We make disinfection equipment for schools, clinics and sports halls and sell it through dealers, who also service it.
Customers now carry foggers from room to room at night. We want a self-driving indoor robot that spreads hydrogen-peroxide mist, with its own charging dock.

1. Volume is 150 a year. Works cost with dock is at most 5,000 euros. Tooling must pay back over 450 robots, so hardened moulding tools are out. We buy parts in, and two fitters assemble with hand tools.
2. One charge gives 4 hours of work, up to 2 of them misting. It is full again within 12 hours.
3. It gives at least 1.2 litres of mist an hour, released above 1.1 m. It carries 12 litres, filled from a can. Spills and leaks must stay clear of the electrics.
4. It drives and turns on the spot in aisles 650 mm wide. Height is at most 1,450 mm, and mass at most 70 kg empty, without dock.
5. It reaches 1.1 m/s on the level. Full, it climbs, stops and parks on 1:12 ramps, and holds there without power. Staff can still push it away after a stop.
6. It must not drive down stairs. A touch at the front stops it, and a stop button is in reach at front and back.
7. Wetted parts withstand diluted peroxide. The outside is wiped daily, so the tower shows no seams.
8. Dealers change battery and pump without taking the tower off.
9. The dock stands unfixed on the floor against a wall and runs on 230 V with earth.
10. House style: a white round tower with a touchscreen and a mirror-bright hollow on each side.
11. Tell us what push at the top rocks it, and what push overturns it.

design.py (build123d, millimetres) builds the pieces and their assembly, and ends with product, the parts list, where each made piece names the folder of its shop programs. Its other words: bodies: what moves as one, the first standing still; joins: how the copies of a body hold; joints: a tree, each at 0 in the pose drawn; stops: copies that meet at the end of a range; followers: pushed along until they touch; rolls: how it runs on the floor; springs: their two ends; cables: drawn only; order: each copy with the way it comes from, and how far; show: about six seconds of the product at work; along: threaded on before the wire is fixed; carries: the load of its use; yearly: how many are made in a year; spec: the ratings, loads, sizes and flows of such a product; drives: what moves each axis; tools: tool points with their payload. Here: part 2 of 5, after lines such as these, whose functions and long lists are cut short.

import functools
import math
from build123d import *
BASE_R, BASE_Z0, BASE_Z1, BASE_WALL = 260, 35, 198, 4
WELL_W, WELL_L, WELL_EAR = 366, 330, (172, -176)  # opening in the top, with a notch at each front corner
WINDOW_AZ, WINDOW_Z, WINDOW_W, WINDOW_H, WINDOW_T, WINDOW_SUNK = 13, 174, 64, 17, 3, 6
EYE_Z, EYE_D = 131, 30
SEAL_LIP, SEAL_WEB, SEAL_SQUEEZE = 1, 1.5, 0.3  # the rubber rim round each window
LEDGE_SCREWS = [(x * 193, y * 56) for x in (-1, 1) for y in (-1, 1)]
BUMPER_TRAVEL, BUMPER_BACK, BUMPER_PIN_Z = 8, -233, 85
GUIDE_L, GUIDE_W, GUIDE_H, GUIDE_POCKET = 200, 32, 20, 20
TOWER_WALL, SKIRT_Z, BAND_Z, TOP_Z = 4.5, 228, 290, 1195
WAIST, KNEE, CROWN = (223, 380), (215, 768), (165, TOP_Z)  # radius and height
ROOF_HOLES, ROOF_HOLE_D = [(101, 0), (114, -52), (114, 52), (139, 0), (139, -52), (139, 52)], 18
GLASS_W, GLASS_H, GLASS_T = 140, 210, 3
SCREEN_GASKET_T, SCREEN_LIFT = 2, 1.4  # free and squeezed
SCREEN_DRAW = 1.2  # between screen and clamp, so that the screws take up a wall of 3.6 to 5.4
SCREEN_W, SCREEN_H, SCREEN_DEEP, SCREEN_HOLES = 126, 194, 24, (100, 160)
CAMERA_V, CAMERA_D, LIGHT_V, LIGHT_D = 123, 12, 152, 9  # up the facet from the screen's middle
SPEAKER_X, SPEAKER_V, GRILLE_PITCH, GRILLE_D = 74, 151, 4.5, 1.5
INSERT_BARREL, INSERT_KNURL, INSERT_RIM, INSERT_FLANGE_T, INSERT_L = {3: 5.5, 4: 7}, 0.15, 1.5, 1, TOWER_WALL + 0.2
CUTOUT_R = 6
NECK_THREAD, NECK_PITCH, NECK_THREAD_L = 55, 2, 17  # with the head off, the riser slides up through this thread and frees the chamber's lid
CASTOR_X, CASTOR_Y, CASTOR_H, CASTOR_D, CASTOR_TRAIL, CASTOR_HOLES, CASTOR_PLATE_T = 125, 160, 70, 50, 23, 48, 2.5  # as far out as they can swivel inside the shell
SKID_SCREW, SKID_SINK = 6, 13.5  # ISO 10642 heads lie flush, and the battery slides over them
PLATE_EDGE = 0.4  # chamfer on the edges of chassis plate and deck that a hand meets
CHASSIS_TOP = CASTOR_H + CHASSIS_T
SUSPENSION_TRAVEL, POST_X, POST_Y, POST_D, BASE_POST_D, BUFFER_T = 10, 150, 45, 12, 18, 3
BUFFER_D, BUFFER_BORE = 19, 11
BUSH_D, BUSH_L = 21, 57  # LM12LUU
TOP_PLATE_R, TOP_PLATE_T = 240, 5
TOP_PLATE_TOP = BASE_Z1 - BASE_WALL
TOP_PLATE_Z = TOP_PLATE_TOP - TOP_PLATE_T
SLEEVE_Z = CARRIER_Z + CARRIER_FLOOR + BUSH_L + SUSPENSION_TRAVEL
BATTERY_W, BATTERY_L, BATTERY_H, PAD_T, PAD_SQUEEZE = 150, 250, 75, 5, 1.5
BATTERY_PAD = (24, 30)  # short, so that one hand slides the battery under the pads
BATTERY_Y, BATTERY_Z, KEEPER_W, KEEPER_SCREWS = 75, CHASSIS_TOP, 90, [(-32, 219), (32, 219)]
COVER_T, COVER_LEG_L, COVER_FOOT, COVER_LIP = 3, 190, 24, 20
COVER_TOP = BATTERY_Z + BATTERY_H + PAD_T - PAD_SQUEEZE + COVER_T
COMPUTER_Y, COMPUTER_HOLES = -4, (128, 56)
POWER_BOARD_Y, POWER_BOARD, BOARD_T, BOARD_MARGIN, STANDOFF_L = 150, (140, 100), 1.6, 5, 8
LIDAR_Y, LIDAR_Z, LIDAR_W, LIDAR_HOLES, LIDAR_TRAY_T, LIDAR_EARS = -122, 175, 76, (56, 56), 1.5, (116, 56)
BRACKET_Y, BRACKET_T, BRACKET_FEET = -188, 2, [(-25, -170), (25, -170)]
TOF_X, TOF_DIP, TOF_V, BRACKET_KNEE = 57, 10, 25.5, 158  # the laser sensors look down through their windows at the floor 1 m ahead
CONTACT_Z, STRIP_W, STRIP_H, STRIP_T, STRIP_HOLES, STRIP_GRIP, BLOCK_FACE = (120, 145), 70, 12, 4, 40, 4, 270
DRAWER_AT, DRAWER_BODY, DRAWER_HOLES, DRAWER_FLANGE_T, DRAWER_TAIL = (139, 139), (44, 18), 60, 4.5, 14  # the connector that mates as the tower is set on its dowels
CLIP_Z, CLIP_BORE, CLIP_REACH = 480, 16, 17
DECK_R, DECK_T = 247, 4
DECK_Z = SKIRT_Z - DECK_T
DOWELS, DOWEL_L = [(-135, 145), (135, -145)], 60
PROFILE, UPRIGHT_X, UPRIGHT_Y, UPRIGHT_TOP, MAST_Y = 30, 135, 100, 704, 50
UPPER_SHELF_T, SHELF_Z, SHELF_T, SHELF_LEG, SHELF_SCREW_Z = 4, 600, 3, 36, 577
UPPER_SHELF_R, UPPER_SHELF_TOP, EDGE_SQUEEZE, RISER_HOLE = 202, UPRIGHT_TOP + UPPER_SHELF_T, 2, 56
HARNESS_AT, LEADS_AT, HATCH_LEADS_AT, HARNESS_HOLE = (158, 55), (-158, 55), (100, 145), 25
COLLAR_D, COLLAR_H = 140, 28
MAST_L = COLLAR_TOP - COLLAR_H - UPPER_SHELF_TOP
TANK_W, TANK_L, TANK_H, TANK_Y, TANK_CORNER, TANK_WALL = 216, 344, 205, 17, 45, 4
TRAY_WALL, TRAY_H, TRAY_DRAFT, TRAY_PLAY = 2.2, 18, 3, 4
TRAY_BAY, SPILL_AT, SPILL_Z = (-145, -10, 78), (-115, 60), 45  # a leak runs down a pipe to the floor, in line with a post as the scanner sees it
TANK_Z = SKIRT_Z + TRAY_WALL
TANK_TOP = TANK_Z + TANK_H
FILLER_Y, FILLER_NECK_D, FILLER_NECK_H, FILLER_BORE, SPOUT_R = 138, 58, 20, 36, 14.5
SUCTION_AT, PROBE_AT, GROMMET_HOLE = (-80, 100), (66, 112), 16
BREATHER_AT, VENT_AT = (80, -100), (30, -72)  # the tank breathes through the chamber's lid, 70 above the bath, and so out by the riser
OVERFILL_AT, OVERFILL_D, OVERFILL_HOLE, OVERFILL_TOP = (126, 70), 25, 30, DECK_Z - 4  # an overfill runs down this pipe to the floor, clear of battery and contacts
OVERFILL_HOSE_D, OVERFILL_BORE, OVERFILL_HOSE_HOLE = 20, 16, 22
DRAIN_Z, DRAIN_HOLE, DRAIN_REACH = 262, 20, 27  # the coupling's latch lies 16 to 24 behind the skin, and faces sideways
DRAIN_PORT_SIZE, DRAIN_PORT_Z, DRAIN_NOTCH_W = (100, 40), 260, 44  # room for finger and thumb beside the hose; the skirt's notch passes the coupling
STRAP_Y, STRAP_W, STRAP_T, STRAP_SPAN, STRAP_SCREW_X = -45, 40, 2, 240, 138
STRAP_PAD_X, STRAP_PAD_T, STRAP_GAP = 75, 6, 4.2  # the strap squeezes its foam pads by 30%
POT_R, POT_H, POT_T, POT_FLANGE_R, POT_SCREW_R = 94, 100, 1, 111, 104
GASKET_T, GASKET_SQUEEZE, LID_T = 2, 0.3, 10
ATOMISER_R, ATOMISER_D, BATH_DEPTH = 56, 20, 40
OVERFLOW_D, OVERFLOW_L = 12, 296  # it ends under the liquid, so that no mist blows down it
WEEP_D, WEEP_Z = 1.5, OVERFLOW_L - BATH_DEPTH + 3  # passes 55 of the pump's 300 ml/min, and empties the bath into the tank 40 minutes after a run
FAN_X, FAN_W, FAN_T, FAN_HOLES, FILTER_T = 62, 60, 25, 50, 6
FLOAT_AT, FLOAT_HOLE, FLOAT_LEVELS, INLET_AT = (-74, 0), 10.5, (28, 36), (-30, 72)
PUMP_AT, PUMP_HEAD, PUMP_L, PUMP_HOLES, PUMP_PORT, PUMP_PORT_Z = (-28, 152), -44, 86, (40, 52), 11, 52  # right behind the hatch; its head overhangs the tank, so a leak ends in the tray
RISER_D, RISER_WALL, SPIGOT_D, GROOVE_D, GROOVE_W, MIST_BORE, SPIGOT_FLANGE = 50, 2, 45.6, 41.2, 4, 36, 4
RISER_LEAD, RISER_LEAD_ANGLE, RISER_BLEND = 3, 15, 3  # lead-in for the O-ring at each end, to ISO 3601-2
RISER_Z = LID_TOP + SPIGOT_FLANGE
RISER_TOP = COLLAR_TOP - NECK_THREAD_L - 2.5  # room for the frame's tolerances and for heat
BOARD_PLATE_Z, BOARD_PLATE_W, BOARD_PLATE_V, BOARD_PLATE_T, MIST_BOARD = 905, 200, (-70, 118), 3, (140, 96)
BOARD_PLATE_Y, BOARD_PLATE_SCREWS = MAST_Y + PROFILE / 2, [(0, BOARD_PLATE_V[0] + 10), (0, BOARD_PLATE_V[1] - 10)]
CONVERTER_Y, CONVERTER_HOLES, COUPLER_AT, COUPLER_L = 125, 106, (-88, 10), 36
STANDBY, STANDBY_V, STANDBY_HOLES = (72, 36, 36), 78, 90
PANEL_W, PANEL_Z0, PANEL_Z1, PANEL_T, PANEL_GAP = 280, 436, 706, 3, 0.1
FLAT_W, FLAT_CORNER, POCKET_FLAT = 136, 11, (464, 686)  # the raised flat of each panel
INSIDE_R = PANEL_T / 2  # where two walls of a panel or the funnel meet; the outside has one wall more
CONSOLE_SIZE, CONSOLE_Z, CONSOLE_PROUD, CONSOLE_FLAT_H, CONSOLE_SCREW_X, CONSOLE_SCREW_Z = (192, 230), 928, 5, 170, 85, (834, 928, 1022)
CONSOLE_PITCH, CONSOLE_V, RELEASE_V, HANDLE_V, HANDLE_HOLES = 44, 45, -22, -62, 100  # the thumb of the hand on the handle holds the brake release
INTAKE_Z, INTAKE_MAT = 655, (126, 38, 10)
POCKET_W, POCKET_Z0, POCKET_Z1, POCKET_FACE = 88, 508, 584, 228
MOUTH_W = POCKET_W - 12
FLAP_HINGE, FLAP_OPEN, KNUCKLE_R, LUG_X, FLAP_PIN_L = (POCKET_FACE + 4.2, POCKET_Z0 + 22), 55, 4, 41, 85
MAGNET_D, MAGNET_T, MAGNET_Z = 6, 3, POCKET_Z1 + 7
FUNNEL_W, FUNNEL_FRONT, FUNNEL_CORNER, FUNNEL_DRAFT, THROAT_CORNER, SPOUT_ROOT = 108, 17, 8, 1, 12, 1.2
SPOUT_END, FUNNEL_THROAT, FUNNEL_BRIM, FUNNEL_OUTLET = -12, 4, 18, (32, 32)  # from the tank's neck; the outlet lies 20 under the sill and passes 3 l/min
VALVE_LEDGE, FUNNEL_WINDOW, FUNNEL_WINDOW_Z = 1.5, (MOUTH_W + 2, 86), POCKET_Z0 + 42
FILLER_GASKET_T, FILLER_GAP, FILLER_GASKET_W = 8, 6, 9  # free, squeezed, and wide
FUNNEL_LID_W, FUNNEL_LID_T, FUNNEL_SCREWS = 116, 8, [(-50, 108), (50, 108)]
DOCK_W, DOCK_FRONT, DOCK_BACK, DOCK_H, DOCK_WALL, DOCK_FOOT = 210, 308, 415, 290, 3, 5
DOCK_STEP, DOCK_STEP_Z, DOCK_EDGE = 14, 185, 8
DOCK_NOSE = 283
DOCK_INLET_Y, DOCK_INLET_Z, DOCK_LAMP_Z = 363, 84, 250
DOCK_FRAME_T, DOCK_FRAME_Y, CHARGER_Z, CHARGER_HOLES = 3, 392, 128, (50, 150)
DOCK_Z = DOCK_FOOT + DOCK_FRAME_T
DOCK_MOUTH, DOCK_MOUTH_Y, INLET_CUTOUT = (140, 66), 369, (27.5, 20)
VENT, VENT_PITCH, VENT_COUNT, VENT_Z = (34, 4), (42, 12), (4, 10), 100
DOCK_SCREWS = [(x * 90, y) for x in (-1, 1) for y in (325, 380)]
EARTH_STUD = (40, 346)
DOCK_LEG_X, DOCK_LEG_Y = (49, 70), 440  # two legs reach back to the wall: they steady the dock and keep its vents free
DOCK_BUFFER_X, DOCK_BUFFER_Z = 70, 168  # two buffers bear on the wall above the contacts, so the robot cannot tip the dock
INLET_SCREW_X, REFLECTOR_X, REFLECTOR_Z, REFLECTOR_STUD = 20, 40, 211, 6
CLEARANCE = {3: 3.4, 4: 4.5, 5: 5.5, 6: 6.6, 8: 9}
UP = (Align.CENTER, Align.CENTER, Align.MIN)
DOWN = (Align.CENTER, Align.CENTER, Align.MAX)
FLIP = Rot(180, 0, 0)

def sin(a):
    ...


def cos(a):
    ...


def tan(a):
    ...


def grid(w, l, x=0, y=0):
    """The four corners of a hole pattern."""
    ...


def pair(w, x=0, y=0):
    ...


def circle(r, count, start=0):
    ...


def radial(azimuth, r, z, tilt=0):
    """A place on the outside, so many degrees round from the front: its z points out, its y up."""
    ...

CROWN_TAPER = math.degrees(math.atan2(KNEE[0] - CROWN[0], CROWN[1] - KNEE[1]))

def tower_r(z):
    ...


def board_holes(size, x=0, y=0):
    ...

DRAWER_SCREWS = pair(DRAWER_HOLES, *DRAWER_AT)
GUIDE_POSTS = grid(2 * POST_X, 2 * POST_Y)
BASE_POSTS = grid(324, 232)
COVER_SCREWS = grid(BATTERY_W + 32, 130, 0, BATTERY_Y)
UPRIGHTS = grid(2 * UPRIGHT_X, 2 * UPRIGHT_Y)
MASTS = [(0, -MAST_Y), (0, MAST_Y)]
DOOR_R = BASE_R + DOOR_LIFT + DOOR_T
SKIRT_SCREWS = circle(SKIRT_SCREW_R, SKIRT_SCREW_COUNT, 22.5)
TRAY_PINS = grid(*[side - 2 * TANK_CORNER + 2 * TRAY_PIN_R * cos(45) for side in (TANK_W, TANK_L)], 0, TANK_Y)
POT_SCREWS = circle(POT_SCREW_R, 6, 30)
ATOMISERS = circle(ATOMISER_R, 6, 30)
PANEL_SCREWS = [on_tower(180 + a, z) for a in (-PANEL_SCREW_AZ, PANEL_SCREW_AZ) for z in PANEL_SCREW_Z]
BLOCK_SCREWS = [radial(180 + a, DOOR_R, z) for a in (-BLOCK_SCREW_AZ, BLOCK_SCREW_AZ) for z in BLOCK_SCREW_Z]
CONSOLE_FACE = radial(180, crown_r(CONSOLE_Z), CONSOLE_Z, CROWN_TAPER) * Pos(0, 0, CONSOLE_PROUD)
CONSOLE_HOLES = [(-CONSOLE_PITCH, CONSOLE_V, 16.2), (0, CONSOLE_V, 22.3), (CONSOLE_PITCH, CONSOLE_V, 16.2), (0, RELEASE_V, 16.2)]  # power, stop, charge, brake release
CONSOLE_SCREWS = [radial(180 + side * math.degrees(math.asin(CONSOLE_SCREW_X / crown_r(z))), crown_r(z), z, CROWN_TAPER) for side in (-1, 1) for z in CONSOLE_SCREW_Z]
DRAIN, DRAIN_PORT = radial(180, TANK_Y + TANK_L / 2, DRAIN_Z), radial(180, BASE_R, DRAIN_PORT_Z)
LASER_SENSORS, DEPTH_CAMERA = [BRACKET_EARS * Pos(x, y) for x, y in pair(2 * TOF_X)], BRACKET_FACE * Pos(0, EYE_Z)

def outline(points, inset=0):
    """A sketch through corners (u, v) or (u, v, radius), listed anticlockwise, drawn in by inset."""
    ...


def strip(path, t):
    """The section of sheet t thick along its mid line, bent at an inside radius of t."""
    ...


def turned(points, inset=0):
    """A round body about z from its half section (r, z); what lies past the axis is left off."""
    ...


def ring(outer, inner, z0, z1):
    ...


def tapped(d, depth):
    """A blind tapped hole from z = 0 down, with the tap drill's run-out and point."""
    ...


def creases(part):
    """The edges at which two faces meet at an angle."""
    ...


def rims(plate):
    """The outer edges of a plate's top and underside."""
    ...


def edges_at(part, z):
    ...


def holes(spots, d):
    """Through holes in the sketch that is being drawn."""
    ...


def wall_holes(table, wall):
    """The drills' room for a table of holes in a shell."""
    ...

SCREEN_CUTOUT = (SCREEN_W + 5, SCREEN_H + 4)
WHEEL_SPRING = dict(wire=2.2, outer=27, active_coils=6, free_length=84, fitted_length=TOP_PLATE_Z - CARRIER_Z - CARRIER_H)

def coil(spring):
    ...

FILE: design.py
def make_wheel_spring():
    return coil(WHEEL_SPRING)


def make_buffer_washer():
    return ring(BUFFER_D, BUFFER_BORE, 0, BUFFER_T)


def make_buffer_sleeve():
    return ring(BUFFER_D, BUFFER_BORE, 0, TOP_PLATE_Z - SLEEVE_Z)


COVER_TAPS = {3: grid(*COMPUTER_HOLES, 0, COMPUTER_Y)}


def make_battery_cover():
    """A tunnel into which the battery slides from behind; it carries the computer and the power board."""
    t, top = COVER_T, COVER_TOP - CHASSIS_TOP - COVER_T / 2
    x, front = BATTERY_W / 2 + 0.5 + t / 2, BATTERY_Y - BATTERY_L / 2 - 0.5 - t / 2
    with BuildPart() as cover:
        with BuildSketch(Plane.XZ.offset(-BATTERY_Y)):
            add(strip([(-x - COVER_FOOT, t / 2), (-x, t / 2), (-x, top), (x, top), (x, t / 2), (x + COVER_FOOT, t / 2)], t))
        extrude(amount=COVER_LEG_L / 2, both=True)
        with BuildSketch(Plane.YZ):
            add(strip([(front, top - COVER_LIP), (front, top), (POWER_BOARD_Y + POWER_BOARD[1] / 2 + 3, top)], t))
        extrude(amount=x - 1.5 * t, both=True)
        with BuildSketch():
            for spots, d in ((COVER_SCREWS, CLEARANCE[5]), (COVER_TAPS[3], 3), (board_holes(POWER_BOARD, 0, POWER_BOARD_Y), 4.2)):
                with Locations(*spots):
                    Circle(d / 2)
        extrude(amount=top + t, mode=Mode.SUBTRACT)
    return cover.part


def make_battery_pad():
    with BuildPart() as pad:
        with BuildSketch():
            RectangleRounded(*BATTERY_PAD, 3)
        extrude(amount=PAD_T)
    return pad.part


SENSOR_SCREWS = [place * Pos(x, y) for place in (*LASER_SENSORS, DEPTH_CAMERA) for x, y in pair(28)]


def make_sensor_bracket():
    """Its ears lean forward, so that the laser sensors see the floor."""
    t, y, ear = BRACKET_T, BRACKET_Y - BRACKET_T / 2, TOF_V + 9
    with BuildPart() as bracket:
        with BuildSketch(Plane.YZ):
            add(strip([(y - ear * sin(TOF_DIP), BRACKET_KNEE + ear * cos(TOF_DIP)), (y, BRACKET_KNEE), (y, CHASSIS_TOP + t / 2), (BRACKET_Y + 28, CHASSIS_TOP + t / 2)], t))
        extrude(amount=90, both=True)
        with BuildSketch(Plane.XZ):
            half = [(40, 0), (40, EYE_Z - 10, 20), (84, BRACKET_KNEE - 14, 8), (84, BASE_Z1)]
            add(outline(half + [(-x, *rest) for x, *rest in half[::-1]]))
        extrude(amount=BASE_R, mode=Mode.INTERSECT)
        fillet(bracket.edges().filter_by(lambda e: abs(e.length - t) < 0.01).group_by(Axis.Z)[-1], 4)
        add(wall_holes([(place, CLEARANCE[3]) for place in SENSOR_SCREWS], t), mode=Mode.SUBTRACT)
        add(wall_holes([(place, 12) for place in (*LASER_SENSORS, DEPTH_CAMERA)], t), mode=Mode.SUBTRACT)  # for the sensors' plugs
        with Locations(*[(x, y, CHASSIS_TOP) for x, y in BRACKET_FEET]):
            Cylinder(CLEARANCE[4] / 2, 4 * t, mode=Mode.SUBTRACT)
    return bracket.part


TOP_PLATE_TAPS = {4: LEDGE_SCREWS + grid(*LIDAR_EARS, 0, LIDAR_Y) + DRAWER_SCREWS}


def drawer_cutout():
    with Locations(DRAWER_AT):
        RectangleRounded(DRAWER_BODY[0] + 0.5, DRAWER_BODY[1] + 0.5, 3, mode=Mode.SUBTRACT)


def make_top_plate():
    with BuildPart() as plate:
        with BuildSketch():
            Circle(TOP_PLATE_R)
            with Locations((0, LIDAR_Y)):
                RectangleRounded(LIDAR_W + 4, LIDAR_W + 4, 8, mode=Mode.SUBTRACT)
            with Locations((0, WELL_L / 2 + 14)):  # room to draw the fuses, under the shell's closed ledge
                RectangleRounded(POWER_BOARD[0], TOP_PLATE_R, 8, align=(Align.CENTER, Align.MIN), mode=Mode.SUBTRACT)
            with Locations((0, BRACKET_Y + 8)):  # room for the laser sensors
                RectangleRounded(2 * TOF_X + 66, TOP_PLATE_R, 8, align=(Align.CENTER, Align.MAX), mode=Mode.SUBTRACT)
            holes([SPILL_AT], GROMMET_HOLE)
            holes([OVERFILL_AT], OVERFILL_HOLE)
            holes(GUIDE_POSTS + BASE_POSTS, CLEARANCE[6])
            holes(UPRIGHTS, CLEARANCE[8])
            holes(DOWELS, 6)
            drawer_cutout()
            holes(TOP_PLATE_TAPS[4], 4)
        extrude(amount=TOP_PLATE_T)
    return plate.part


def make_lidar_tray():
    t, x, top = LIDAR_TRAY_T, LIDAR_W / 2 + 6, TOP_PLATE_Z - LIDAR_Z
    with BuildPart() as tray:
        with BuildSketch(Plane.XZ):
            add(strip([(-x - 22, top - t / 2), (-x, top - t / 2), (-x, -t / 2), (x, -t / 2), (x, top - t / 2), (x + 22, top - t / 2)], t))
        extrude(amount=LIDAR_W / 2, both=True)
        Hole(9)  # for the scanner's plug
        for spots, d in ((LIDAR_HOLES, 3), (LIDAR_EARS, 4)):
            with Locations(*grid(*spots)):
                Cylinder(CLEARANCE[d] / 2, 3 * top, mode=Mode.SUBTRACT)
    return tray.part


def make_contact_block():
    """Insulates the two charging strips on the battery door."""
    middle, strip_back = sum(CONTACT_Z) / 2, BLOCK_FACE - STRIP_T / 2
    with BuildPart() as block:
        with BuildSketch(Plane.XZ):
            with Locations((0, middle)):
                RectangleRounded(118, 58, 8)
        extrude(amount=-BLOCK_FACE)
        Cylinder(DOOR_R + 3, BASE_Z1, align=UP, mode=Mode.INTERSECT)
        with BuildSketch(Plane.XZ.offset(-BLOCK_FACE)):
            with Locations((0, middle)):
                RectangleRounded(STRIP_W + 12, 48, 8)
        extrude(amount=16)
        Cylinder(DOOR_R + PANEL_GAP, BASE_Z1, align=UP, mode=Mode.SUBTRACT)
        with BuildSketch(*[Plane(radial(180, strip_back, z)) for z in CONTACT_Z]):
            SlotOverall(STRIP_W + 0.5, STRIP_H + 0.5)
        extrude(amount=STRIP_T, mode=Mode.SUBTRACT)
        with Locations(*[radial(180, strip_back - 10, z) * Pos(k * STRIP_HOLES / 2, 0) * FLIP for z in CONTACT_Z for k in (-1, 1)]):
            CounterBoreHole(CLEARANCE[4] / 2, 4.5, 10 - STRIP_GRIP, 12)
        with Locations(*BLOCK_SCREWS):
            Cylinder(2.4, 10, mode=Mode.SUBTRACT)
    return block.part


STRIP_TAPS = {4: [(-STRIP_HOLES / 2, 0), (STRIP_HOLES / 2, 0)]}


def make_charging_strip():
    with BuildPart() as contact:
        with BuildSketch():
            SlotOverall(STRIP_W, STRIP_H)
            holes(STRIP_TAPS[4], 4)
        extrude(amount=STRIP_T)
    return contact.part


def bare_board(size):
    with BuildPart() as board:
        with BuildSketch():
            Rectangle(*size)
            holes(board_holes(size), 3.2)
        extrude(amount=BOARD_T)
    return board.part


def make_power_board():
    return bare_board(POWER_BOARD)


# ==== Tower frame
SLOT_POST_AF, SLOT_POST_L, SLOT_POST_STUD, SLOT_POST_THREAD = 19, DECK_Z - TOP_PLATE_TOP, 22, 18
SLOT_POST_TOP = [(3, SLOT_POST_L), (3, SLOT_POST_L + 3), (4, SLOT_POST_L + 3), (4, SLOT_POST_L + SLOT_POST_STUD - 1), (3, SLOT_POST_L + SLOT_POST_STUD)]


def make_slot_post():
    """Crosses the lidar slot; its stud screws through the deck into an upright."""
    with BuildPart() as post:
        with BuildSketch():
            RegularPolygon(SLOT_POST_AF / 2, 6, major_radius=False)
        extrude(amount=SLOT_POST_L)
        add(turned([(0, SLOT_POST_L), *SLOT_POST_TOP, (0, SLOT_POST_L + SLOT_POST_STUD)]))
        with Locations(FLIP):
            add(tapped(8, SLOT_POST_THREAD), mode=Mode.SUBTRACT)
    return post.part


STRAP_SCREWS = pair(2 * STRAP_SCREW_X, 0, STRAP_Y)
DECK_TAPS = {4: STRAP_SCREWS + DRAWER_SCREWS}


def make_deck():
    with BuildPart() as deck:
        with BuildSketch():
            Circle(DECK_R)
            holes(UPRIGHTS, CLEARANCE[8])
            holes(SKIRT_SCREWS, 5)
            holes(DOWELS, 6.3)
            holes(TRAY_PINS, 6)
            holes([SPILL_AT], GROMMET_HOLE + 6)
            holes([OVERFILL_AT], OVERFILL_HOSE_HOLE)
            drawer_cutout()
            holes(DECK_TAPS[4], 4)
        extrude(amount=DECK_T)
        chamfer(rims(deck.part), PLATE_EDGE)
    return deck.part


# 30 x 30 profile with 8 mm T-slots: one side, then the same turned by each right angle
PROFILE_SIDE = [(15, -14), (15, -4.1), (12.8, -4.1), (12.8, -8.25), (9.8, -8.25), (6, -4.45), (6, 4.45), (9.8, 8.25), (12.8, 8.25), (12.8, 4.1), (15, 4.1), (15, 14)]
PROFILE_OUTLINE = [(round(x * cos(a) - y * sin(a), 2), round(x * sin(a) + y * cos(a), 2)) for a in (0, 90, 180, 270) for x, y in PROFILE_SIDE]
PROFILE_BORE, PROFILE_THREAD = 6.75, 22


def profile(length):
    with BuildPart() as bar:
        with BuildSketch():
            Polygon(*PROFILE_OUTLINE, align=None)
            holes([(0, 0)], PROFILE_BORE)
        extrude(amount=length)
        with Locations(FLIP, Pos(0, 0, length)):
            Cylinder(4, PROFILE_THREAD, align=DOWN, mode=Mode.SUBTRACT)
    return bar.part


def make_upright():
    return profile(UPRIGHT_TOP - SKIRT_Z)


def make_mast():
    return profile(MAST_L)


SHELF_CLINCHES = POT_SCREWS + FUNNEL_SCREWS
CONVERTER_SCREWS, STANDBY_SCREWS = pair(CONVERTER_HOLES, 0, CONVERTER_Y), pair(STANDBY_HOLES, 0, STANDBY_V)


def make_chamber_shelf():
    t, x = SHELF_T, UPRIGHT_X - PROFILE / 2 - SHELF_T / 2
    with BuildPart() as shelf:
        with BuildSketch(Plane.XZ):
            add(strip([(-x, -SHELF_LEG), (-x, -t / 2), (x, -t / 2), (x, -SHELF_LEG)], t))
        extrude(amount=UPRIGHT_Y + PROFILE / 2, both=True)
        with BuildSketch():
            for spots, d in (([(0, 0)], 2 * POT_R + 7), (SHELF_CLINCHES, 5.4), ([SUCTION_AT, BREATHER_AT], GROMMET_HOLE)):
                with Locations(*spots):
                    Circle(d / 2)
        extrude(amount=-t, mode=Mode.SUBTRACT)
        with Locations(*[Pos(0, y, SHELF_SCREW_Z - SHELF_Z) * Rot(0, 90, 0) for y in (-UPRIGHT_Y, UPRIGHT_Y)]):
            Cylinder(CLEARANCE[6] / 2, 2 * UPRIGHT_X, mode=Mode.SUBTRACT)
    return shelf.part


def make_upper_shelf():
    with BuildPart() as shelf:
        with BuildSketch():
            Circle(UPPER_SHELF_R)
            holes(UPRIGHTS + MASTS, CLEARANCE[8])
            holes([(0, 0)], RISER_HOLE)
            holes([HARNESS_AT, LEADS_AT, HATCH_LEADS_AT], HARNESS_HOLE)
            holes(CONVERTER_SCREWS, 5.4)
        extrude(amount=UPPER_SHELF_T)
    return shelf.part


COLLAR_SINK, COLLAR_THREAD_L = 13, 16


def make_neck_collar():
    """Tops the masts, and takes the neck's thread and the riser's end."""
    r, bore, step = COLLAR_D / 2, NECK_THREAD / 2 + 0.2, COLLAR_H - COLLAR_THREAD_L
    with BuildPart() as collar:
        add(turned([(bore, 1), (bore + 1, 0), (r - 1, 0), (r, 1), (r, COLLAR_H - 1), (r - 1, COLLAR_H), (NECK_THREAD / 2, COLLAR_H), (NECK_THREAD / 2, step), (bore, step)]))
        with Locations(*[(x, y, COLLAR_H) for x, y in MASTS]):
            CounterBoreHole(CLEARANCE[8] / 2, 7.5, COLLAR_SINK)
    return collar.part


def make_board_plate():
    """On the rear mast, behind the console: it carries the mist board and the standby battery."""
    with BuildPart() as plate:
        with BuildSketch():
            with Locations((0, sum(BOARD_PLATE_V) / 2)):
                RectangleRounded(BOARD_PLATE_W, BOARD_PLATE_V[1] - BOARD_PLATE_V[0], 6)
            holes(BOARD_PLATE_SCREWS, CLEARANCE[6])
            holes(board_holes(MIST_BOARD), 4.2)
            holes(STANDBY_SCREWS, 5.4)
        extrude(amount=BOARD_PLATE_T)
    return plate.part


def make_mist_board():
    return bare_board(MIST_BOARD)


# ==== Liquid and mist path: only plastics, FKM, silicone and 316 are wetted
def tray_body(inset=0, height=TRAY_H):
    x, r, (bay, y0, y1) = TANK_W / 2 + TRAY_PLAY, TANK_CORNER + TRAY_PLAY, TRAY_BAY
    front, back = (TANK_Y + side * (TANK_L / 2 + TRAY_PLAY) for side in (-1, 1))
    with BuildPart() as tray:
        with BuildSketch(Plane.XY.offset(inset)):
            add(outline([(-x, front, r), (x, front, r), (x, back, r), (-x, back, r), (-x, y1, 14), (bay, y1, 15), (bay, y0, 15), (-x, y0, 14)], inset * (1 - tan(TRAY_DRAFT)) - TRAY_WALL))
        extrude(amount=height - inset, taper=-TRAY_DRAFT)
        fillet(tray.edges().group_by(Axis.Z)[0], 8 - inset)
    return tray.part


def make_drip_tray():
    with BuildPart() as tray:
        add(tray_body())
        add(tray_body(TRAY_WALL, TRAY_H + 1), mode=Mode.SUBTRACT)
        with Locations(SPILL_AT):
            Hole(GROMMET_HOLE / 2)
    return tray.part


@functools.cache
def tank_body(inset=0):
    """13 litres; the origin lies under the riser."""
    with BuildPart() as tank:
        with BuildSketch(Plane.XY.offset(inset)):
            with Locations((0, TANK_Y)):
                RectangleRounded(TANK_W - 2 * inset, TANK_L - 2 * inset, TANK_CORNER - inset)
        extrude(amount=TANK_H - 2 * inset)
        fillet(creases(tank.part), 15 - inset)
        with Locations((0, FILLER_Y, TANK_H - inset)):
            Cylinder(FILLER_NECK_D / 2 - inset, FILLER_NECK_H, align=UP)
        root, rim = ShapeList(creases(tank.part)).sort_by(Axis.Z)
        fillet(root, 4 + inset)
        fillet(creases(tank.part), 8 - inset)
    return tank.part


TANK_HOLES = [(Pos(x, y, TANK_H), GROMMET_HOLE) for x, y in ((0, 0), SUCTION_AT, PROBE_AT, BREATHER_AT)] + [(Pos(0, 0, -TANK_Z) * DRAIN, DRAIN_HOLE)]


def make_tank():
    with BuildPart() as tank:
        add(tank_body())
        add(tank_body(TANK_WALL), mode=Mode.SUBTRACT)
        add(wall_holes(TANK_HOLES + [(Pos(0, FILLER_Y, TANK_H + FILLER_NECK_H), FILLER_BORE)], TANK_WALL), mode=Mode.SUBTRACT)
    return tank.part


def make_tank_strap():
    t, x, top = STRAP_T, STRAP_SPAN / 2 + STRAP_T / 2, TANK_TOP + STRAP_GAP - SKIRT_Z + STRAP_T / 2
    with BuildPart() as strap:
        with BuildSketch(Plane.XZ):
            add(strip([(-STRAP_SCREW_X - 10, t / 2), (-x, t / 2), (-x, top), (x, top), (x, t / 2), (STRAP_SCREW_X + 10, t / 2)], t))
        extrude(amount=STRAP_W / 2, both=True)
        with GridLocations(2 * STRAP_SCREW_X, 0, 2, 1):
            Hole(CLEARANCE[4] / 2)
    return strap.part


def make_strap_pad():
    with BuildPart() as pad:
        with BuildSketch():
            RectangleRounded(30, STRAP_W - 4, 3)
        extrude(amount=STRAP_PAD_T)
    return pad.part


POT_CORNER, POT_LIP = 8, 3


def make_mist_chamber():
    t = POT_T
    with BuildPart() as pot:
        add(turned([(0, 0), (POT_R + t, 0, POT_CORNER + t), (POT_R + t, POT_H - t, POT_LIP - t), (POT_FLANGE_R, POT_H - t), (POT_FLANGE_R, POT_H), (POT_R, POT_H, POT_LIP), (POT_R, t, POT_CORNER), (0, t)]))
        for spots, d in (([(0, 0)], GROMMET_HOLE), (ATOMISERS, ATOMISER_D + 0.5), ([FLOAT_AT], FLOAT_HOLE), (POT_SCREWS, CLEARANCE[4])):
            with Locations(*spots):
                Hole(d / 2)
    return pot.part


def make_chamber_gasket():
    with BuildPart() as gasket:
        with BuildSketch():
            Circle(POT_FLANGE_R)
            holes([(0, 0)], 2 * (POT_R + POT_LIP))
            holes(POT_SCREWS, CLEARANCE[4])
        extrude(amount=GASKET_T)
    return gasket.part


LID_TAPS = {4: grid(FAN_HOLES, FAN_HOLES, FAN_X), 10: [INLET_AT, VENT_AT]}
LID_PILOT, LID_AIR = 44, 54


def make_chamber_lid():
    with BuildPart() as lid:
        with BuildSketch():
            Circle(POT_FLANGE_R)
            holes([(0, 0)], LID_PILOT)
            holes([(FAN_X, 0)], LID_AIR)
            holes(POT_SCREWS, CLEARANCE[4])
            for d, spots in LID_TAPS.items():
                holes(spots, d)
        extrude(amount=LID_T)
    return lid.part


SPIGOT_L, SPIGOT_SKIRT, SPIGOT_FLANGE_D = 24, 30, 58
SPIGOT_GROOVE = SPIGOT_L - 6 - GROOVE_W


def make_riser_spigot():
    """Welded into the lid; its skirt keeps the blower's air from going straight up the riser."""
    r, pilot, bore = SPIGOT_D / 2, LID_PILOT / 2 - 0.1, MIST_BORE / 2
    with BuildPart() as spigot:
        add(turned([(bore, -SPIGOT_SKIRT), (pilot - 1, -SPIGOT_SKIRT), (pilot, 1 - SPIGOT_SKIRT), (pilot, 0), (SPIGOT_FLANGE_D / 2, 0), (SPIGOT_FLANGE_D / 2, SPIGOT_FLANGE), (r, SPIGOT_FLANGE),
                    (r, SPIGOT_GROOVE), (GROOVE_D / 2, SPIGOT_GROOVE), (GROOVE_D / 2, SPIGOT_GROOVE + GROOVE_W), (r, SPIGOT_GROOVE + GROOVE_W), (r, SPIGOT_L - 2), (r - 1, SPIGOT_L), (bore, SPIGOT_L)]))
    return spigot.part


RISER_L, RISER_BORE = RISER_TOP - RISER_Z, RISER_D - 2 * RISER_WALL
RISER_MOUTH = RISER_BORE + 2 * RISER_LEAD * tan(RISER_LEAD_ANGLE)


def make_riser():
    r, bore, mouth = RISER_D / 2, RISER_BORE / 2, RISER_MOUTH / 2
    with BuildPart() as riser:
        add(turned([(mouth, 0), (r, 0), (r, RISER_L), (mouth, RISER_L), (bore, RISER_L - RISER_LEAD, RISER_BLEND), (bore, RISER_LEAD, RISER_BLEND)]))
    return riser.part


PIPE_WALL, SPILL_L, WEEP = 1.5, TANK_Z + 2 - SPILL_Z, radial(0, OVERFLOW_D / 2, WEEP_Z)


def pipe(length):
    return ring(OVERFLOW_D, OVERFLOW_D - 2 * PIPE_WALL, 0, length)


def make_overflow_pipe():
    with BuildPart() as overflow:
        add(pipe(OVERFLOW_L))
        add(wall_holes([(WEEP, WEEP_D)], PIPE_WALL), mode=Mode.SUBTRACT)
    return overflow.part


def make_overfill_pipe():
    return ring(OVERFILL_D, OVERFILL_D - 2 * PIPE_WALL, 0, OVERFILL_TOP - SPILL_Z)


def make_spill_pipe():
    return pipe(SPILL_L)


# ==== Fittings of the tower shell
def make_screen_gasket():
    with BuildPart() as gasket:
        with BuildSketch():
            RectangleRounded(GLASS_W - 1, GLASS_H - 1, 6.5)
            RectangleRounded(*SCREEN_CUTOUT, CUTOUT_R, mode=Mode.SUBTRACT)
        extrude(amount=SCREEN_GASKET_T)
    return gasket.part


def make_screen_clamp():
    """Draws the screen onto its gasket from behind, and holds camera and speakers; in the facet's frame."""
    face, back = -TOWER_WALL, SCREEN_LIFT - SCREEN_DEEP - SCREEN_DRAW
    with BuildPart() as clamp:
        with BuildSketch(Plane.XY.offset(face)):
            RectangleRounded(SCREEN_W + 18, SCREEN_H + 16, 10)
        extrude(amount=back - face - 3)
        with BuildSketch(Plane.XY.offset(face)):
            with Locations((0, SPEAKER_V)):
                SlotCenterToCenter(2 * SPEAKER_X, 34)
            with Locations((0, (SCREEN_H / 2 + SPEAKER_V) / 2)):
                Rectangle(36, SPEAKER_V - SCREEN_H / 2)
        extrude(amount=-9)
        with BuildSketch(Plane.XY.offset(face)):
            RectangleRounded(SCREEN_W + 10, SCREEN_H + 8, 6)
        extrude(amount=back - face, mode=Mode.SUBTRACT)
        with BuildSketch():
            RectangleRounded(SCREEN_HOLES[0] - 20, SCREEN_HOLES[1] - 10, 10)
            with Locations(*grid(*SCREEN_HOLES)):
                Circle(CLEARANCE[4] / 2)
            with Locations((-SPEAKER_X, SPEAKER_V), (SPEAKER_X, SPEAKER_V), (0, (CAMERA_V + LIGHT_V) / 2)):
                Circle(6)
        extrude(amount=2 * back, mode=Mode.SUBTRACT)
        with Locations((-SPEAKER_X, SPEAKER_V, face), (SPEAKER_X, SPEAKER_V, face)):
            Hole(14.2, 6)
        with Locations((0, (CAMERA_V + LIGHT_V) / 2, face)):
            Box(24.4, 48.4, 6, align=DOWN, mode=Mode.SUBTRACT)
    return clamp.part


def tower_cone(foot, top, out):
    return turned([(0, foot[1]), (foot[0] + out, foot[1]), (top[0] + out, top[1]), (0, top[1])]).rotate(Axis.Z, 180)


PANEL_INSIDE = POCKET_FACE - PANEL_T
FUNNEL_FACE = PANEL_INSIDE - FILLER_GAP
FUNNEL = Pos(0, FILLER_Y, TANK_TOP + FILLER_NECK_H) * Rot(FUNNEL_DRAFT, 0, 0)  # it leans by its draft, so that the face for the gasket stands upright
FILLER_MOUTH = radial(180, FUNNEL_FACE, FUNNEL_WINDOW_Z)
FUNNEL_CUT = Plane(FUNNEL.inverse() * Pos(0, FILLER_Y, SHELF_Z))
FUNNEL_TAIL = radial(90, FUNNEL_W / 2 + (FUNNEL_OUTLET[1] - FUNNEL_BRIM) * tan(FUNNEL_DRAFT), FUNNEL_OUTLET[1], -FUNNEL_DRAFT) * Pos(FUNNEL_OUTLET[0], 0)

def funnel_body(inset):
    back = FUNNEL_FACE - FILLER_Y + FUNNEL_BRIM * tan(FUNNEL_DRAFT)
    throat = 2 * (SPOUT_R + VALVE_LEDGE - inset)
    with BuildPart() as funnel:
        with BuildSketch(Plane.XY.offset(FUNNEL_THROAT + inset)):
            RectangleRounded(throat, throat, THROAT_CORNER - inset)
        with BuildSketch(Plane.XY.offset(FUNNEL_BRIM + inset)) as brim:
            with Locations((0, (back - FUNNEL_FRONT) / 2)):
                RectangleRounded(FUNNEL_W - 2 * inset, back + FUNNEL_FRONT - 2 * inset, FUNNEL_CORNER - inset)
        loft(ruled=True)
        extrude(brim.sketch, amount=140, taper=-FUNNEL_DRAFT)
        fillet(edges_at(funnel.part, FUNNEL_BRIM + inset), INSIDE_R + PANEL_T - inset)
        with BuildSketch(Plane.XY.offset(FUNNEL_THROAT + inset)):
            Circle(SPOUT_R - inset)
        extrude(amount=SPOUT_END - FUNNEL_THROAT - inset, taper=1)
        if not inset:
            fillet(edges_at(funnel.part, FUNNEL_THROAT).sort_by(SortBy.LENGTH)[-1], SPOUT_ROOT)
    return funnel.part


def funnel_window(out):
    """The room of the mould's slide, so far out from the gasket's face."""
    with BuildPart() as window:
        with BuildSketch(Plane(FUNNEL.inverse() * FILLER_MOUTH).offset(-PANEL_T - 1)):
            RectangleRounded(*FUNNEL_WINDOW, 2)
        extrude(amount=PANEL_T + 1 + out, taper=-3)
    return window.part


def funnel_moulding():
    with BuildPart() as funnel:
        add(funnel_body(0))
        add(funnel_body(PANEL_T), mode=Mode.SUBTRACT)
        add(funnel_window(1), mode=Mode.SUBTRACT)
        split(bisect_by=FUNNEL_CUT, keep=Keep.BOTTOM)
    return funnel.part


def make_filler_funnel():
    """With its lid and gasket it is shut off from the inside of the tower; the origin lies on the tank's neck."""
    with BuildPart() as funnel:
        add(funnel_moulding())
        add(wall_holes([(FUNNEL_TAIL, OVERFILL_BORE)], PANEL_T), mode=Mode.SUBTRACT)
    return funnel.part


FUNNEL_LID_TAPS = {4: grid(*PUMP_HOLES, *PUMP_AT)}


def make_funnel_lid():
    """It carries the pump; with two screws out, funnel and pump lift out through the hatch and leave the chamber free."""
    x, front = FUNNEL_LID_W / 2, FUNNEL_SCREWS[0][1] - 7
    with BuildPart() as lid:
        with BuildSketch() as sketch:
            Polygon((-x, front), (x, front), (x, FUNNEL_FACE), (-x, FUNNEL_FACE), align=None)
            Circle(POT_FLANGE_R + 1, mode=Mode.SUBTRACT)
            fillet(sketch.vertices(), 4)
            holes(FUNNEL_SCREWS, CLEARANCE[4])
            holes(FUNNEL_LID_TAPS[4], 4)
        extrude(amount=FUNNEL_LID_T)
    return lid.part


def make_filler_gasket():
    with BuildPart() as gasket:
        with BuildSketch():
            RectangleRounded(*[side + 2 * FILLER_GASKET_W for side in FUNNEL_WINDOW], 4)
            RectangleRounded(*FUNNEL_WINDOW, 2, mode=Mode.SUBTRACT)
        extrude(amount=FILLER_GASKET_T)
    return gasket.part


def make_intake_filter():
    """Open-cell mat behind the panel's slots: it keeps dust and drops out of the blower's air."""
    with BuildPart() as mat:
        with BuildSketch():
            RectangleRounded(*INTAKE_MAT[:2], 7)
        extrude(amount=INTAKE_MAT[2])
    return mat.part


def raised_flat(cone, face, height, inset):
    """The cone with a flat that stands out to face, rounded at its edge and at its foot."""
    with BuildPart() as body:
        with BuildSketch(face.offset(-inset)):
            RectangleRounded(FLAT_W - 2 * inset, height - 2 * inset, FLAT_CORNER - inset)
        extrude(amount=-30, taper=-5)
        fillet(body.faces().sort_by(Axis(face.origin, face.z_dir))[-1].edges(), INSIDE_R + PANEL_T - inset)
        add(cone)
        fillet([edge for edge in creases(body.part) if edge.length < height], INSIDE_R + inset)
    return body.part


def panel_body(inset):
    """The tower's back, with the raised flat for the flap and the air inlet."""
    return raised_flat(tower_cone(WAIST, KNEE, PANEL_GAP + PANEL_T - inset), Plane(radial(180, POCKET_FACE, sum(POCKET_FLAT) / 2)), POCKET_FLAT[1] - POCKET_FLAT[0], inset)


def panel_moulding():
    with BuildPart() as panel:
        with BuildSketch(Plane.XZ.offset(-160)):
            with Locations((0, (PANEL_Z0 + PANEL_Z1) / 2)):
                RectangleRounded(PANEL_W, PANEL_Z1 - PANEL_Z0, 14)
        extrude(amount=-80, taper=1)
        add(panel_body(0), mode=Mode.INTERSECT)
        add(panel_body(PANEL_T), mode=Mode.SUBTRACT)
        with BuildSketch(Plane.XZ.offset(-POCKET_FACE)):
            with Locations((0, (POCKET_Z0 + POCKET_Z1) / 2)):
                RectangleRounded(MOUTH_W, POCKET_Z1 - POCKET_Z0, 2)
            with Locations((0, INTAKE_Z)):  # air inlet of the blower
                with GridLocations(42, 9, 3, 4):
                    SlotOverall(34.5, 4.5)
        extrude(amount=22, taper=1, mode=Mode.SUBTRACT)
        with BuildSketch(Plane.XZ.offset(-POCKET_FACE)):  # hinge lugs
            with Locations((-LUG_X, FLAP_HINGE[1]), (LUG_X, FLAP_HINGE[1])):
                RectangleRounded(3.2, 2 * KNUCKLE_R + 0.4, 0.8)
        extrude(amount=POCKET_FACE - FLAP_HINGE[0] - KNUCKLE_R, taper=1)
    return panel.part


CATCH = radial(180, POCKET_FACE, MAGNET_Z)


def make_service_panel():
    with BuildPart() as panel:
        add(panel_moulding())
        with Locations(*PANEL_SCREWS):
            Cylinder(CLEARANCE[4] / 2, 12, mode=Mode.SUBTRACT)
        with Locations(Pos(0, *FLAP_HINGE) * Rot(0, 90, 0)):
            Cylinder(2.95 / 2, 4 * LUG_X, mode=Mode.SUBTRACT)
        add(wall_holes([(CATCH, MAGNET_D + 0.1)], PANEL_T), mode=Mode.SUBTRACT)
    return panel.part


def console_body(inset):
    """The back of the tower's upper cone, with the raised flat for the controls; in the console's frame."""
    return raised_flat(CONSOLE_FACE.inverse() * tower_cone(KNEE, CROWN, (PANEL_GAP + PANEL_T - inset) / cos(CROWN_TAPER)), Plane.XY, CONSOLE_FLAT_H, inset)


def console_moulding():
    with BuildPart() as panel:
        with BuildSketch(Plane.XY.offset(-40)):
            RectangleRounded(*CONSOLE_SIZE, 14)
        extrude(amount=45, taper=1)
        add(console_body(0), mode=Mode.INTERSECT)
        add(console_body(PANEL_T), mode=Mode.SUBTRACT)
        for x, v, d in CONSOLE_HOLES + [(x, v, CLEARANCE[6]) for x, v in pair(HANDLE_HOLES, 0, HANDLE_V)]:
            with Locations((x, v)):
                Cylinder(d / 2, 10, mode=Mode.SUBTRACT)
    return panel.part


def make_console_panel():
    with BuildPart() as panel:
        add(console_moulding())
        with Locations(*[CONSOLE_FACE.inverse() * place for place in CONSOLE_SCREWS]):
            Cylinder(CLEARANCE[4] / 2, 12, mode=Mode.SUBTRACT)
    return panel.part


def make_filler_flap():
    """A hopper that tilts out past its balance and rests on two ears; its foot swings in over the funnel. Magnets hold it shut. The origin lies on its pin."""
    face, half, wing = POCKET_FACE - FLAP_HINGE[0], MOUTH_W / 2 - 1.2, POCKET_W / 2
    foot, sweep, catch = (z - FLAP_HINGE[1] for z in (POCKET_Z0 + 1, POCKET_Z1 - 1, MAGNET_Z))
    with BuildPart() as flap:
        with BuildSketch(Plane.XZ.offset(-face)):
            add(outline([(-half, foot), (half, foot), (half, 8), (wing, 8, 3), (wing, catch + 6, 8), (-wing, catch + 6, 8), (-wing, 8, 3), (-half, 8)]))
        extrude(amount=-PANEL_T)
        with BuildSketch(Plane.YZ.offset(half - PANEL_T), Plane.YZ.offset(-half)):  # cheeks
            Polygon((face, foot), (face, sweep), (-sweep, sweep), (-sweep, 20), (-22, -8), align=None)
            Circle(sweep, mode=Mode.INTERSECT)
            with Locations(Rot(0, 0, FLAP_OPEN) * Pos(face - PANEL_T, sweep + 7)):  # ears
                Rectangle(8, 20, align=(Align.MAX, Align.MAX))
        extrude(amount=PANEL_T)
        with BuildSketch(Plane.YZ):  # finger grip
            add(outline([(face + 1, 46), (7, 46, 1), (7, 41), (9.5, 41), (9.5, 49, 3), (face + 1, 49)]))
        extrude(amount=20, both=True)
        with Locations(Rot(0, 90, 0)):
            Cylinder(KNUCKLE_R, 2 * LUG_X - 4)
            Cylinder(1.65, 2 * LUG_X, mode=Mode.SUBTRACT)
        with Locations(radial(180, face, catch)):
            Cylinder(MAGNET_D / 2 + 2, MAGNET_T + 2, align=UP)
            Cylinder(MAGNET_D / 2 - 0.05, MAGNET_T + 0.2, align=UP, mode=Mode.SUBTRACT)  # a press fit
    return flap.part


# ==== Dock
@functools.cache
def dock_body(inset=0):
    with BuildPart() as dock:
        with BuildSketch(Plane.YZ):
            add(outline([(DOCK_FRONT, DOCK_Z, DOCK_EDGE + 1), (DOCK_BACK, DOCK_Z, DOCK_EDGE + 1), (DOCK_BACK, DOCK_STEP_Z, 14), (DOCK_BACK - DOCK_STEP, DOCK_STEP_Z + DOCK_STEP, 10),
                         (DOCK_BACK - DOCK_STEP, DOCK_H, 50), (DOCK_FRONT, DOCK_H, 20)], inset))
        extrude(amount=DOCK_W / 2 - inset, both=True)
        fillet(creases(dock.part), DOCK_EDGE - inset)
        with BuildSketch(Plane.XZ.offset(-DOCK_NOSE - inset)):  # nose for the contacts
            with Locations((0, sum(CONTACT_Z) / 2)):
                RectangleRounded(90 - 2 * inset, 68 - 2 * inset, 14 - inset)
        extrude(amount=DOCK_NOSE - DOCK_FRONT - 1)
        rims = ShapeList(creases(dock.part)).group_by(Axis.Y)
        fillet(rims[-1], 4 + inset)
        fillet(creases(dock.part), DOCK_EDGE - inset)
    return dock.part


DOCK_CONTACTS = [radial(0, -DOCK_NOSE, z) for z in CONTACT_Z]
DOCK_INLET = Pos(0, DOCK_INLET_Y, 0) * radial(90, DOCK_W / 2, DOCK_INLET_Z)
INLET_SCREWS = [(-INLET_SCREW_X, 0), (INLET_SCREW_X, 0)]
DOCK_BUFFERS = [radial(180, DOCK_BACK, DOCK_BUFFER_Z) * Pos(side * DOCK_BUFFER_X, 0) for side in (-1, 1)]
DOCK_REFLECTORS = [radial(0, -DOCK_FRONT, REFLECTOR_Z) * Pos(side * REFLECTOR_X, 0) for side in (-1, 1)]
DOCK_HOLES = [*[(place, 12.2) for place in DOCK_CONTACTS], (radial(0, -DOCK_FRONT, DOCK_LAMP_Z), 8.2), *[(Pos(x, y, DOCK_Z) * FLIP, 4) for x, y in DOCK_SCREWS],
              *[(place, 5) for place in DOCK_BUFFERS], *[(place, REFLECTOR_STUD) for place in DOCK_REFLECTORS], *[(DOCK_INLET * Pos(x, y), CLEARANCE[3]) for x, y in INLET_SCREWS]]


def make_dock_case():
    with BuildPart() as case:
        add(dock_body())
        add(dock_body(DOCK_WALL), mode=Mode.SUBTRACT)
        with BuildSketch(Plane.XY.offset(DOCK_Z)):  # the charger goes in here
            with Locations((0, DOCK_MOUTH_Y)):
                RectangleRounded(*DOCK_MOUTH, CUTOUT_R)
        extrude(amount=DOCK_WALL + 1, mode=Mode.SUBTRACT)
        with BuildSketch(Plane.YZ.offset(DOCK_W / 2)):  # for the IEC 60320 C14 inlet
            with Locations((DOCK_INLET_Y, DOCK_INLET_Z)):
                RectangleRounded(*INLET_CUTOUT, 2)
        extrude(amount=-DOCK_WALL - 1, mode=Mode.SUBTRACT)
        with BuildSketch(Plane.XZ.offset(-DOCK_BACK)):  # vents
            with Locations((0, VENT_Z)):
                with GridLocations(*VENT_PITCH, *VENT_COUNT):
                    SlotOverall(*VENT)
        extrude(amount=DOCK_WALL + 1, mode=Mode.SUBTRACT)
        add(wall_holes(DOCK_HOLES, DOCK_WALL), mode=Mode.SUBTRACT)
    return case.part


def make_dock_frame():
    t, side, front = DOCK_FRAME_T, DOCK_W / 2 - DOCK_EDGE, DOCK_FRONT + DOCK_EDGE
    back, (inner, outer) = DOCK_FRAME_Y - t, DOCK_LEG_X
    with BuildPart() as frame:
        with BuildSketch(Plane.YZ):
            add(strip([(front + 20, DOCK_FOOT + t / 2), (DOCK_FRAME_Y + t / 2, DOCK_FOOT + t / 2), (DOCK_FRAME_Y + t / 2, CHARGER_Z + 100)], t))
        extrude(amount=45, both=True)
        with BuildSketch(Plane.XY.offset(DOCK_FOOT)):
            half = [(side, front, 6), (side, back, 4), (outer, back, 4), (outer, DOCK_LEG_Y, 6), (inner, DOCK_LEG_Y, 6), (inner, back)]
            add(outline(half + [(-x, *rest) for x, *rest in half[::-1]]))
            holes(DOCK_SCREWS, CLEARANCE[3])
        extrude(amount=t)
        with Locations((*EARTH_STUD, DOCK_Z)):
            Hole(CLEARANCE[4] / 2, t)
        with Locations(*[radial(180, DOCK_FRAME_Y, z) * Pos(x, 0) for x, z in grid(*CHARGER_HOLES, 0, CHARGER_Z)]):
            Cylinder(CLEARANCE[4] / 2, 4 * t, mode=Mode.SUBTRACT)
    return frame.part


# ==== Standard parts
CAP_HEADS = {3: (5.5, 3, 2.5), 4: (7, 4, 3), 5: (8.5, 5, 4), 6: (10, 6, 5), 8: (13, 8, 6)}  # ISO 4762: diameter, height, key
BUTTON_HEADS = {3: (5.7, 1.65, 2), 4: (7.6, 2.2, 2.5), 5: (9.5, 2.75, 3), 6: (10.5, 3.3, 4), 8: (14, 4.4, 5)}  # ISO 7380
WASHER_T, WIDE_WASHER_T = 0.8, 1.6  # ISO 7089 M4, ISO 7093 M6


def socket_screw(d, length, head, crown):
    across, high, key = head
    with BuildPart() as screw:
        add(turned([(0, -length), (0.4 * d, -length), (d / 2, 0.1 * d - length), (d / 2, 0), (across / 2, 0), *crown, (0, high)]))
        with BuildSketch(Plane.XY.offset(high)):
            RegularPolygon(key / 2, 6, major_radius=False)
        extrude(amount=-0.55 * high, mode=Mode.SUBTRACT)
    return screw.part


def make_cap_screw(d, length):
    across, high, _ = CAP_HEADS[d]
    return socket_screw(d, length, CAP_HEADS[d], [(across / 2, 0.9 * high), (across / 2 - 0.1 * high, high)])


def make_button_screw(d, length):
    across, high, key = BUTTON_HEADS[d]
    return socket_screw(d, length, BUTTON_HEADS[d], [(across / 2, 0.2 * high), (0.4 * across, 0.7 * high), (0.62 * key, high)])


def make_skid_screw():
    """ISO 10642 M6 x 20; the origin lies on top of its head."""
    d, length = SKID_SCREW, 20
    with BuildPart() as screw:
        add(turned([(0, -length), (0.4 * d, -length), (d / 2, 0.1 * d - length), (d / 2, (d - SKID_SINK) / 2), (d, d - SKID_SINK / 2), (d, 0), (0, 0)]))
        with BuildSketch():
            RegularPolygon(2, 6, major_radius=False)
        extrude(amount=-2.5, mode=Mode.SUBTRACT)
    return screw.part


def make_skirt_screw():
    """ISO 4017 M4 x 10: a flat ratchet spanner turns it in the lidar slot, so the shell comes off with the tower in place."""
    with BuildPart() as screw:
        with BuildSketch():
            RegularPolygon(3.5, 6, major_radius=False)
        extrude(amount=2.8)
        add(turned([(0, -10), (1.6, -10), (2, -9.6), (2, 0), (0, 0)]))
    return screw.part


def make_tapping_screw(d, length):
    across, high = 1.9 * d, 0.8 * d
    with BuildPart() as screw:
        add(turned([(0, -length), (0.1 * d, -length), (d / 2, 0.8 * d - length), (d / 2, 0), (across / 2, 0), (across / 2, high, 0.6 * high), (0, high)]))
        for turn in (0, 90):
            with Locations(Pos(0, 0, high) * Rot(0, 0, turn)):
                Box(d, 0.2 * d, high, mode=Mode.SUBTRACT)
    return screw.part


def make_shoulder_screw():
    length = GUIDE_W + BUMPER_TRAVEL
    with BuildPart() as screw:
        add(turned([(0, -11), (3, -11), (3, 0), (4, 0), (4, length), (6.5, length), (6.5, length + 5.5), (0, length + 5.5)]))
        with BuildSketch(Plane.XY.offset(length + 5.5)):
            RegularPolygon(2, 6, major_radius=False)
        extrude(amount=-3.3, mode=Mode.SUBTRACT)
    return screw.part


def make_panel_nut(d, across, high):
    with BuildPart() as nut:
        with BuildSketch():
            RegularPolygon(across / 2, 6, major_radius=False)
            holes([(0, 0)], d)
        extrude(amount=high)
    return nut.part


def make_insert(d, length):
    return ring(d + 1, d, -length, 0)


def make_flanged_insert(d, length):
    """The origin lies on the barrel's end."""
    r, back = (INSERT_BARREL[d] + INSERT_KNURL) / 2, -length - INSERT_FLANGE_T
    return turned([(d / 2, back), (r + INSERT_RIM, back), (r + INSERT_RIM, -length), (r, -length), (r, 0), (d / 2, 0)])


def make_clinch_nut():
    return turned([(2, -0.9), (2.7, -0.9), (2.7, 0), (3.95, 0), (3.95, 2), (2, 2)])


def make_standoff():
    return ring(4.2, 3, 0, STANDOFF_L)


def make_dowel(d, length):
    return turned([(0, 0), (d / 2 - 0.3, 0), (d / 2, 1), (d / 2, length - 1), (d / 2 - 0.3, length), (0, length)])


def make_slot_nut():
    """The origin lies on the profile's face."""
    with BuildPart() as nut:
        with BuildSketch(Plane.XZ):
            add(outline([(-5.5, -7), (5.5, -7), (7.8, -4.7), (7.8, -2.2), (3.9, -2.2), (3.9, -0.7), (-3.9, -0.7), (-3.9, -2.2), (-7.8, -2.2), (-7.8, -4.7)]))
        extrude(amount=8, both=True)
        Hole(3)
    return nut.part


def make_ball_bush():
    with BuildPart() as bush:
        Cylinder(BUSH_D / 2 - 0.01, BUSH_L, align=UP)
        chamfer(bush.edges().filter_by(GeomType.CIRCLE), 0.4)
        Hole(POST_D / 2 + 0.02)
    return bush.part


SET_SCREW_L = 10


def make_set_screw():
    with BuildPart() as screw:
        add(turned([(0, -SET_SCREW_L), (1, -SET_SCREW_L), (1.5, 0.5 - SET_SCREW_L), (1.5, 0), (0, 0)]))
        with BuildSketch():
            RegularPolygon(0.75, 6, major_radius=False)
        extrude(amount=-2, mode=Mode.SUBTRACT)
    return screw.part


def make_thumb_screw(d, length):
    """DIN 464."""
    return turned([(0, -length), (d / 2, -length), (d / 2, 0), (d, 0), (d, 1.5 * d), (2 * d, 1.5 * d), (2 * d, 2 * d + 1.5, 0.5), (0, 2 * d + 1.5)])


def make_magnet():
    with BuildPart() as magnet:
        Cylinder(MAGNET_D / 2, MAGNET_T, align=UP)
    return magnet.part


def make_drain_cover():
    """An oblong blind grommet, as it lies bent to the skirt."""
    inside = BASE_R - TOWER_WALL - 0.3
    with BuildPart() as cover:
        for wider, r0, r1, mode in ((2, BASE_R, BASE_R + 1.5, Mode.ADD), (0, inside - 2.5, BASE_R + 1, Mode.ADD), (0.6, inside - 1, inside, Mode.ADD), (-2, inside - 4, BASE_R - 0.5, Mode.SUBTRACT)):
            with BuildPart(mode=mode):
                with BuildSketch(Plane(DRAIN_PORT)):
                    SlotOverall(*[side + 2 * wider for side in DRAIN_PORT_SIZE])
                extrude(amount=20, both=True)
                add(ring(2 * r1, 2 * r0, SKIRT_Z, BAND_Z).rotate(Axis.Z, 180), mode=Mode.INTERSECT)
    return cover.part


def make_roof_plug():
    """A cup that lies a little inside its hole."""
    r = ROOF_HOLE_D / 2 + 0.2
    return turned([(0, -3), (r - 2, -3), (r - 2, -8), (r - 0.8, -8), (r, -6), (r, -1), (0, -1)])


def make_grommet(hole, bore, panel):
    """Pushed in from above, over the barb."""
    r = hole / 2
    return turned([(bore / 2, -panel - 3), (r - 0.8, -panel - 3), (r + 0.7, -panel - 0.4), (r + 0.7, -panel), (r, -panel), (r, 0), (r + 3, 0), (r + 3, 2, 1), (bore / 2, 2)])


# Ways through the upper shelf's grommets: x, y and the cable's diameter
HARNESS_WAYS = [(1.5, -4, 7), (-5, -1.5, 5), (-3, 4.8, 4), (3.5, 3.8, 5)]
LEAD_WAYS, HATCH_WAYS = [(x, y, 3) for x, y in circle(6, 6)] + [(0, 0, 3.5)], [(x, y, 3) for x, y in circle(5.5, 4, 45)]


def make_split_grommet(ways):
    """Slit to each of its ways, so that leads are laid in with their plugs on."""
    with BuildPart() as seal:
        add(make_grommet(HARNESS_HOLE, 0, UPPER_SHELF_T))
        for x, y, d in ways:
            with Locations((x, y)):
                Hole(d / 2)
    return seal.part


def make_edge_seal():
    """A channel that grips the upper shelf's rim, with a sponge bulb on which the tapered shell comes down."""
    r, t, tip = UPPER_SHELF_R, UPPER_SHELF_T, tower_r(UPPER_SHELF_TOP) - TOWER_WALL + EDGE_SQUEEZE
    return turned([(r - 7, -2), (tip, -2, 3.5), (tip, t + 2, 3.5), (r - 7, t + 2), (r - 7, t - 0.2), (r, t - 0.2), (r, 0.2), (r - 7, 0.2)])


def window_seal(w, h, wall):
    """An oblong or round grommet; w and h are its lip's, and the origin lies on the wall's face."""
    with BuildPart() as seal:
        for z, inset, amount, taper, mode in ((0, 0, 0.8, 0, Mode.ADD), (0, SEAL_LIP, -wall, 0, Mode.ADD), (-wall, SEAL_LIP - 0.6, -1.5, 35, Mode.ADD), (1, SEAL_LIP + SEAL_WEB, -wall - 3, 0, Mode.SUBTRACT)):
            with BuildSketch(Plane.XY.offset(z)):
                SlotOverall(w - 2 * inset, h - 2 * inset) if w > h else Circle(w / 2 - inset)
            extrude(amount=amount, taper=taper, mode=mode)
    return seal.part


def make_window_seal():
    return window_seal(WINDOW_W, WINDOW_H, BASE_WALL + 0.2)


def make_eye_seal():
    return window_seal(EYE_D, EYE_D, BASE_WALL + 0.4)


def make_washer():
    return ring(9, 4.3, 0, WASHER_T)


def make_wide_washer():
    return ring(18, 6.4, 0, WIDE_WASHER_T)


HANDLE_THREAD = 10


def make_handle():
    x = HANDLE_HOLES / 2
    with BuildPart() as handle:
        with BuildSketch(Plane.XZ):
            add(outline([(x - 7, 0), (x + 9, 0), (x + 6, 40, 16), (-x - 6, 40, 16), (-x - 9, 0), (7 - x, 0), (7 - x, 30, 8), (x - 7, 30, 8)]))
        extrude(amount=10, both=True)
        fillet([edge for edge in creases(handle.part) if (edge @ 0.5).Z > 1], 3)
        with Locations(*pair(HANDLE_HOLES)):
            Cylinder(3, HANDLE_THREAD, align=UP, mode=Mode.SUBTRACT)
    return handle.part


def make_harness_clip():
    """The origin lies under its screw."""
    with BuildPart() as clip:
        with BuildSketch(Plane.XZ):
            with Locations((-7, 0)):
                Rectangle(CLIP_REACH + 7, SHELF_T, align=(Align.MIN, Align.MIN))
            with Locations((CLIP_REACH, CLIP_BORE / 2 + 2.1)):
                Circle(CLIP_BORE / 2 + 2)
                Circle(CLIP_BORE / 2, mode=Mode.SUBTRACT)
        extrude(amount=7.5, both=True)
        Hole(CLEARANCE[6] / 2)
    return clip.part


def make_o_ring():
    with BuildPart() as seal:
        Torus(21.5, 1.5)
    return seal.part


def make_foot():
    return turned([(0, -DOCK_FOOT), (5, -DOCK_FOOT), (6, 0), (0, 0)])


# ==== Bought units of the base
def make_castor_plate():
    with BuildPart() as plate:
        with BuildSketch():
            RectangleRounded(60, 60, 5)
            holes(grid(CASTOR_HOLES, CASTOR_HOLES), 6.2)
        extrude(amount=-CASTOR_PLATE_T)
        add(turned([(0, -14), (5.8, -12.2), (4, -12.2), (4, -5.6), (18.4, -5.6), (14.4, -2), (0, -2)]))  # ball race and king pin
    return plate.part


CASTOR_AXLE = (-CASTOR_TRAIL, 0, CASTOR_D / 2 - CASTOR_H)
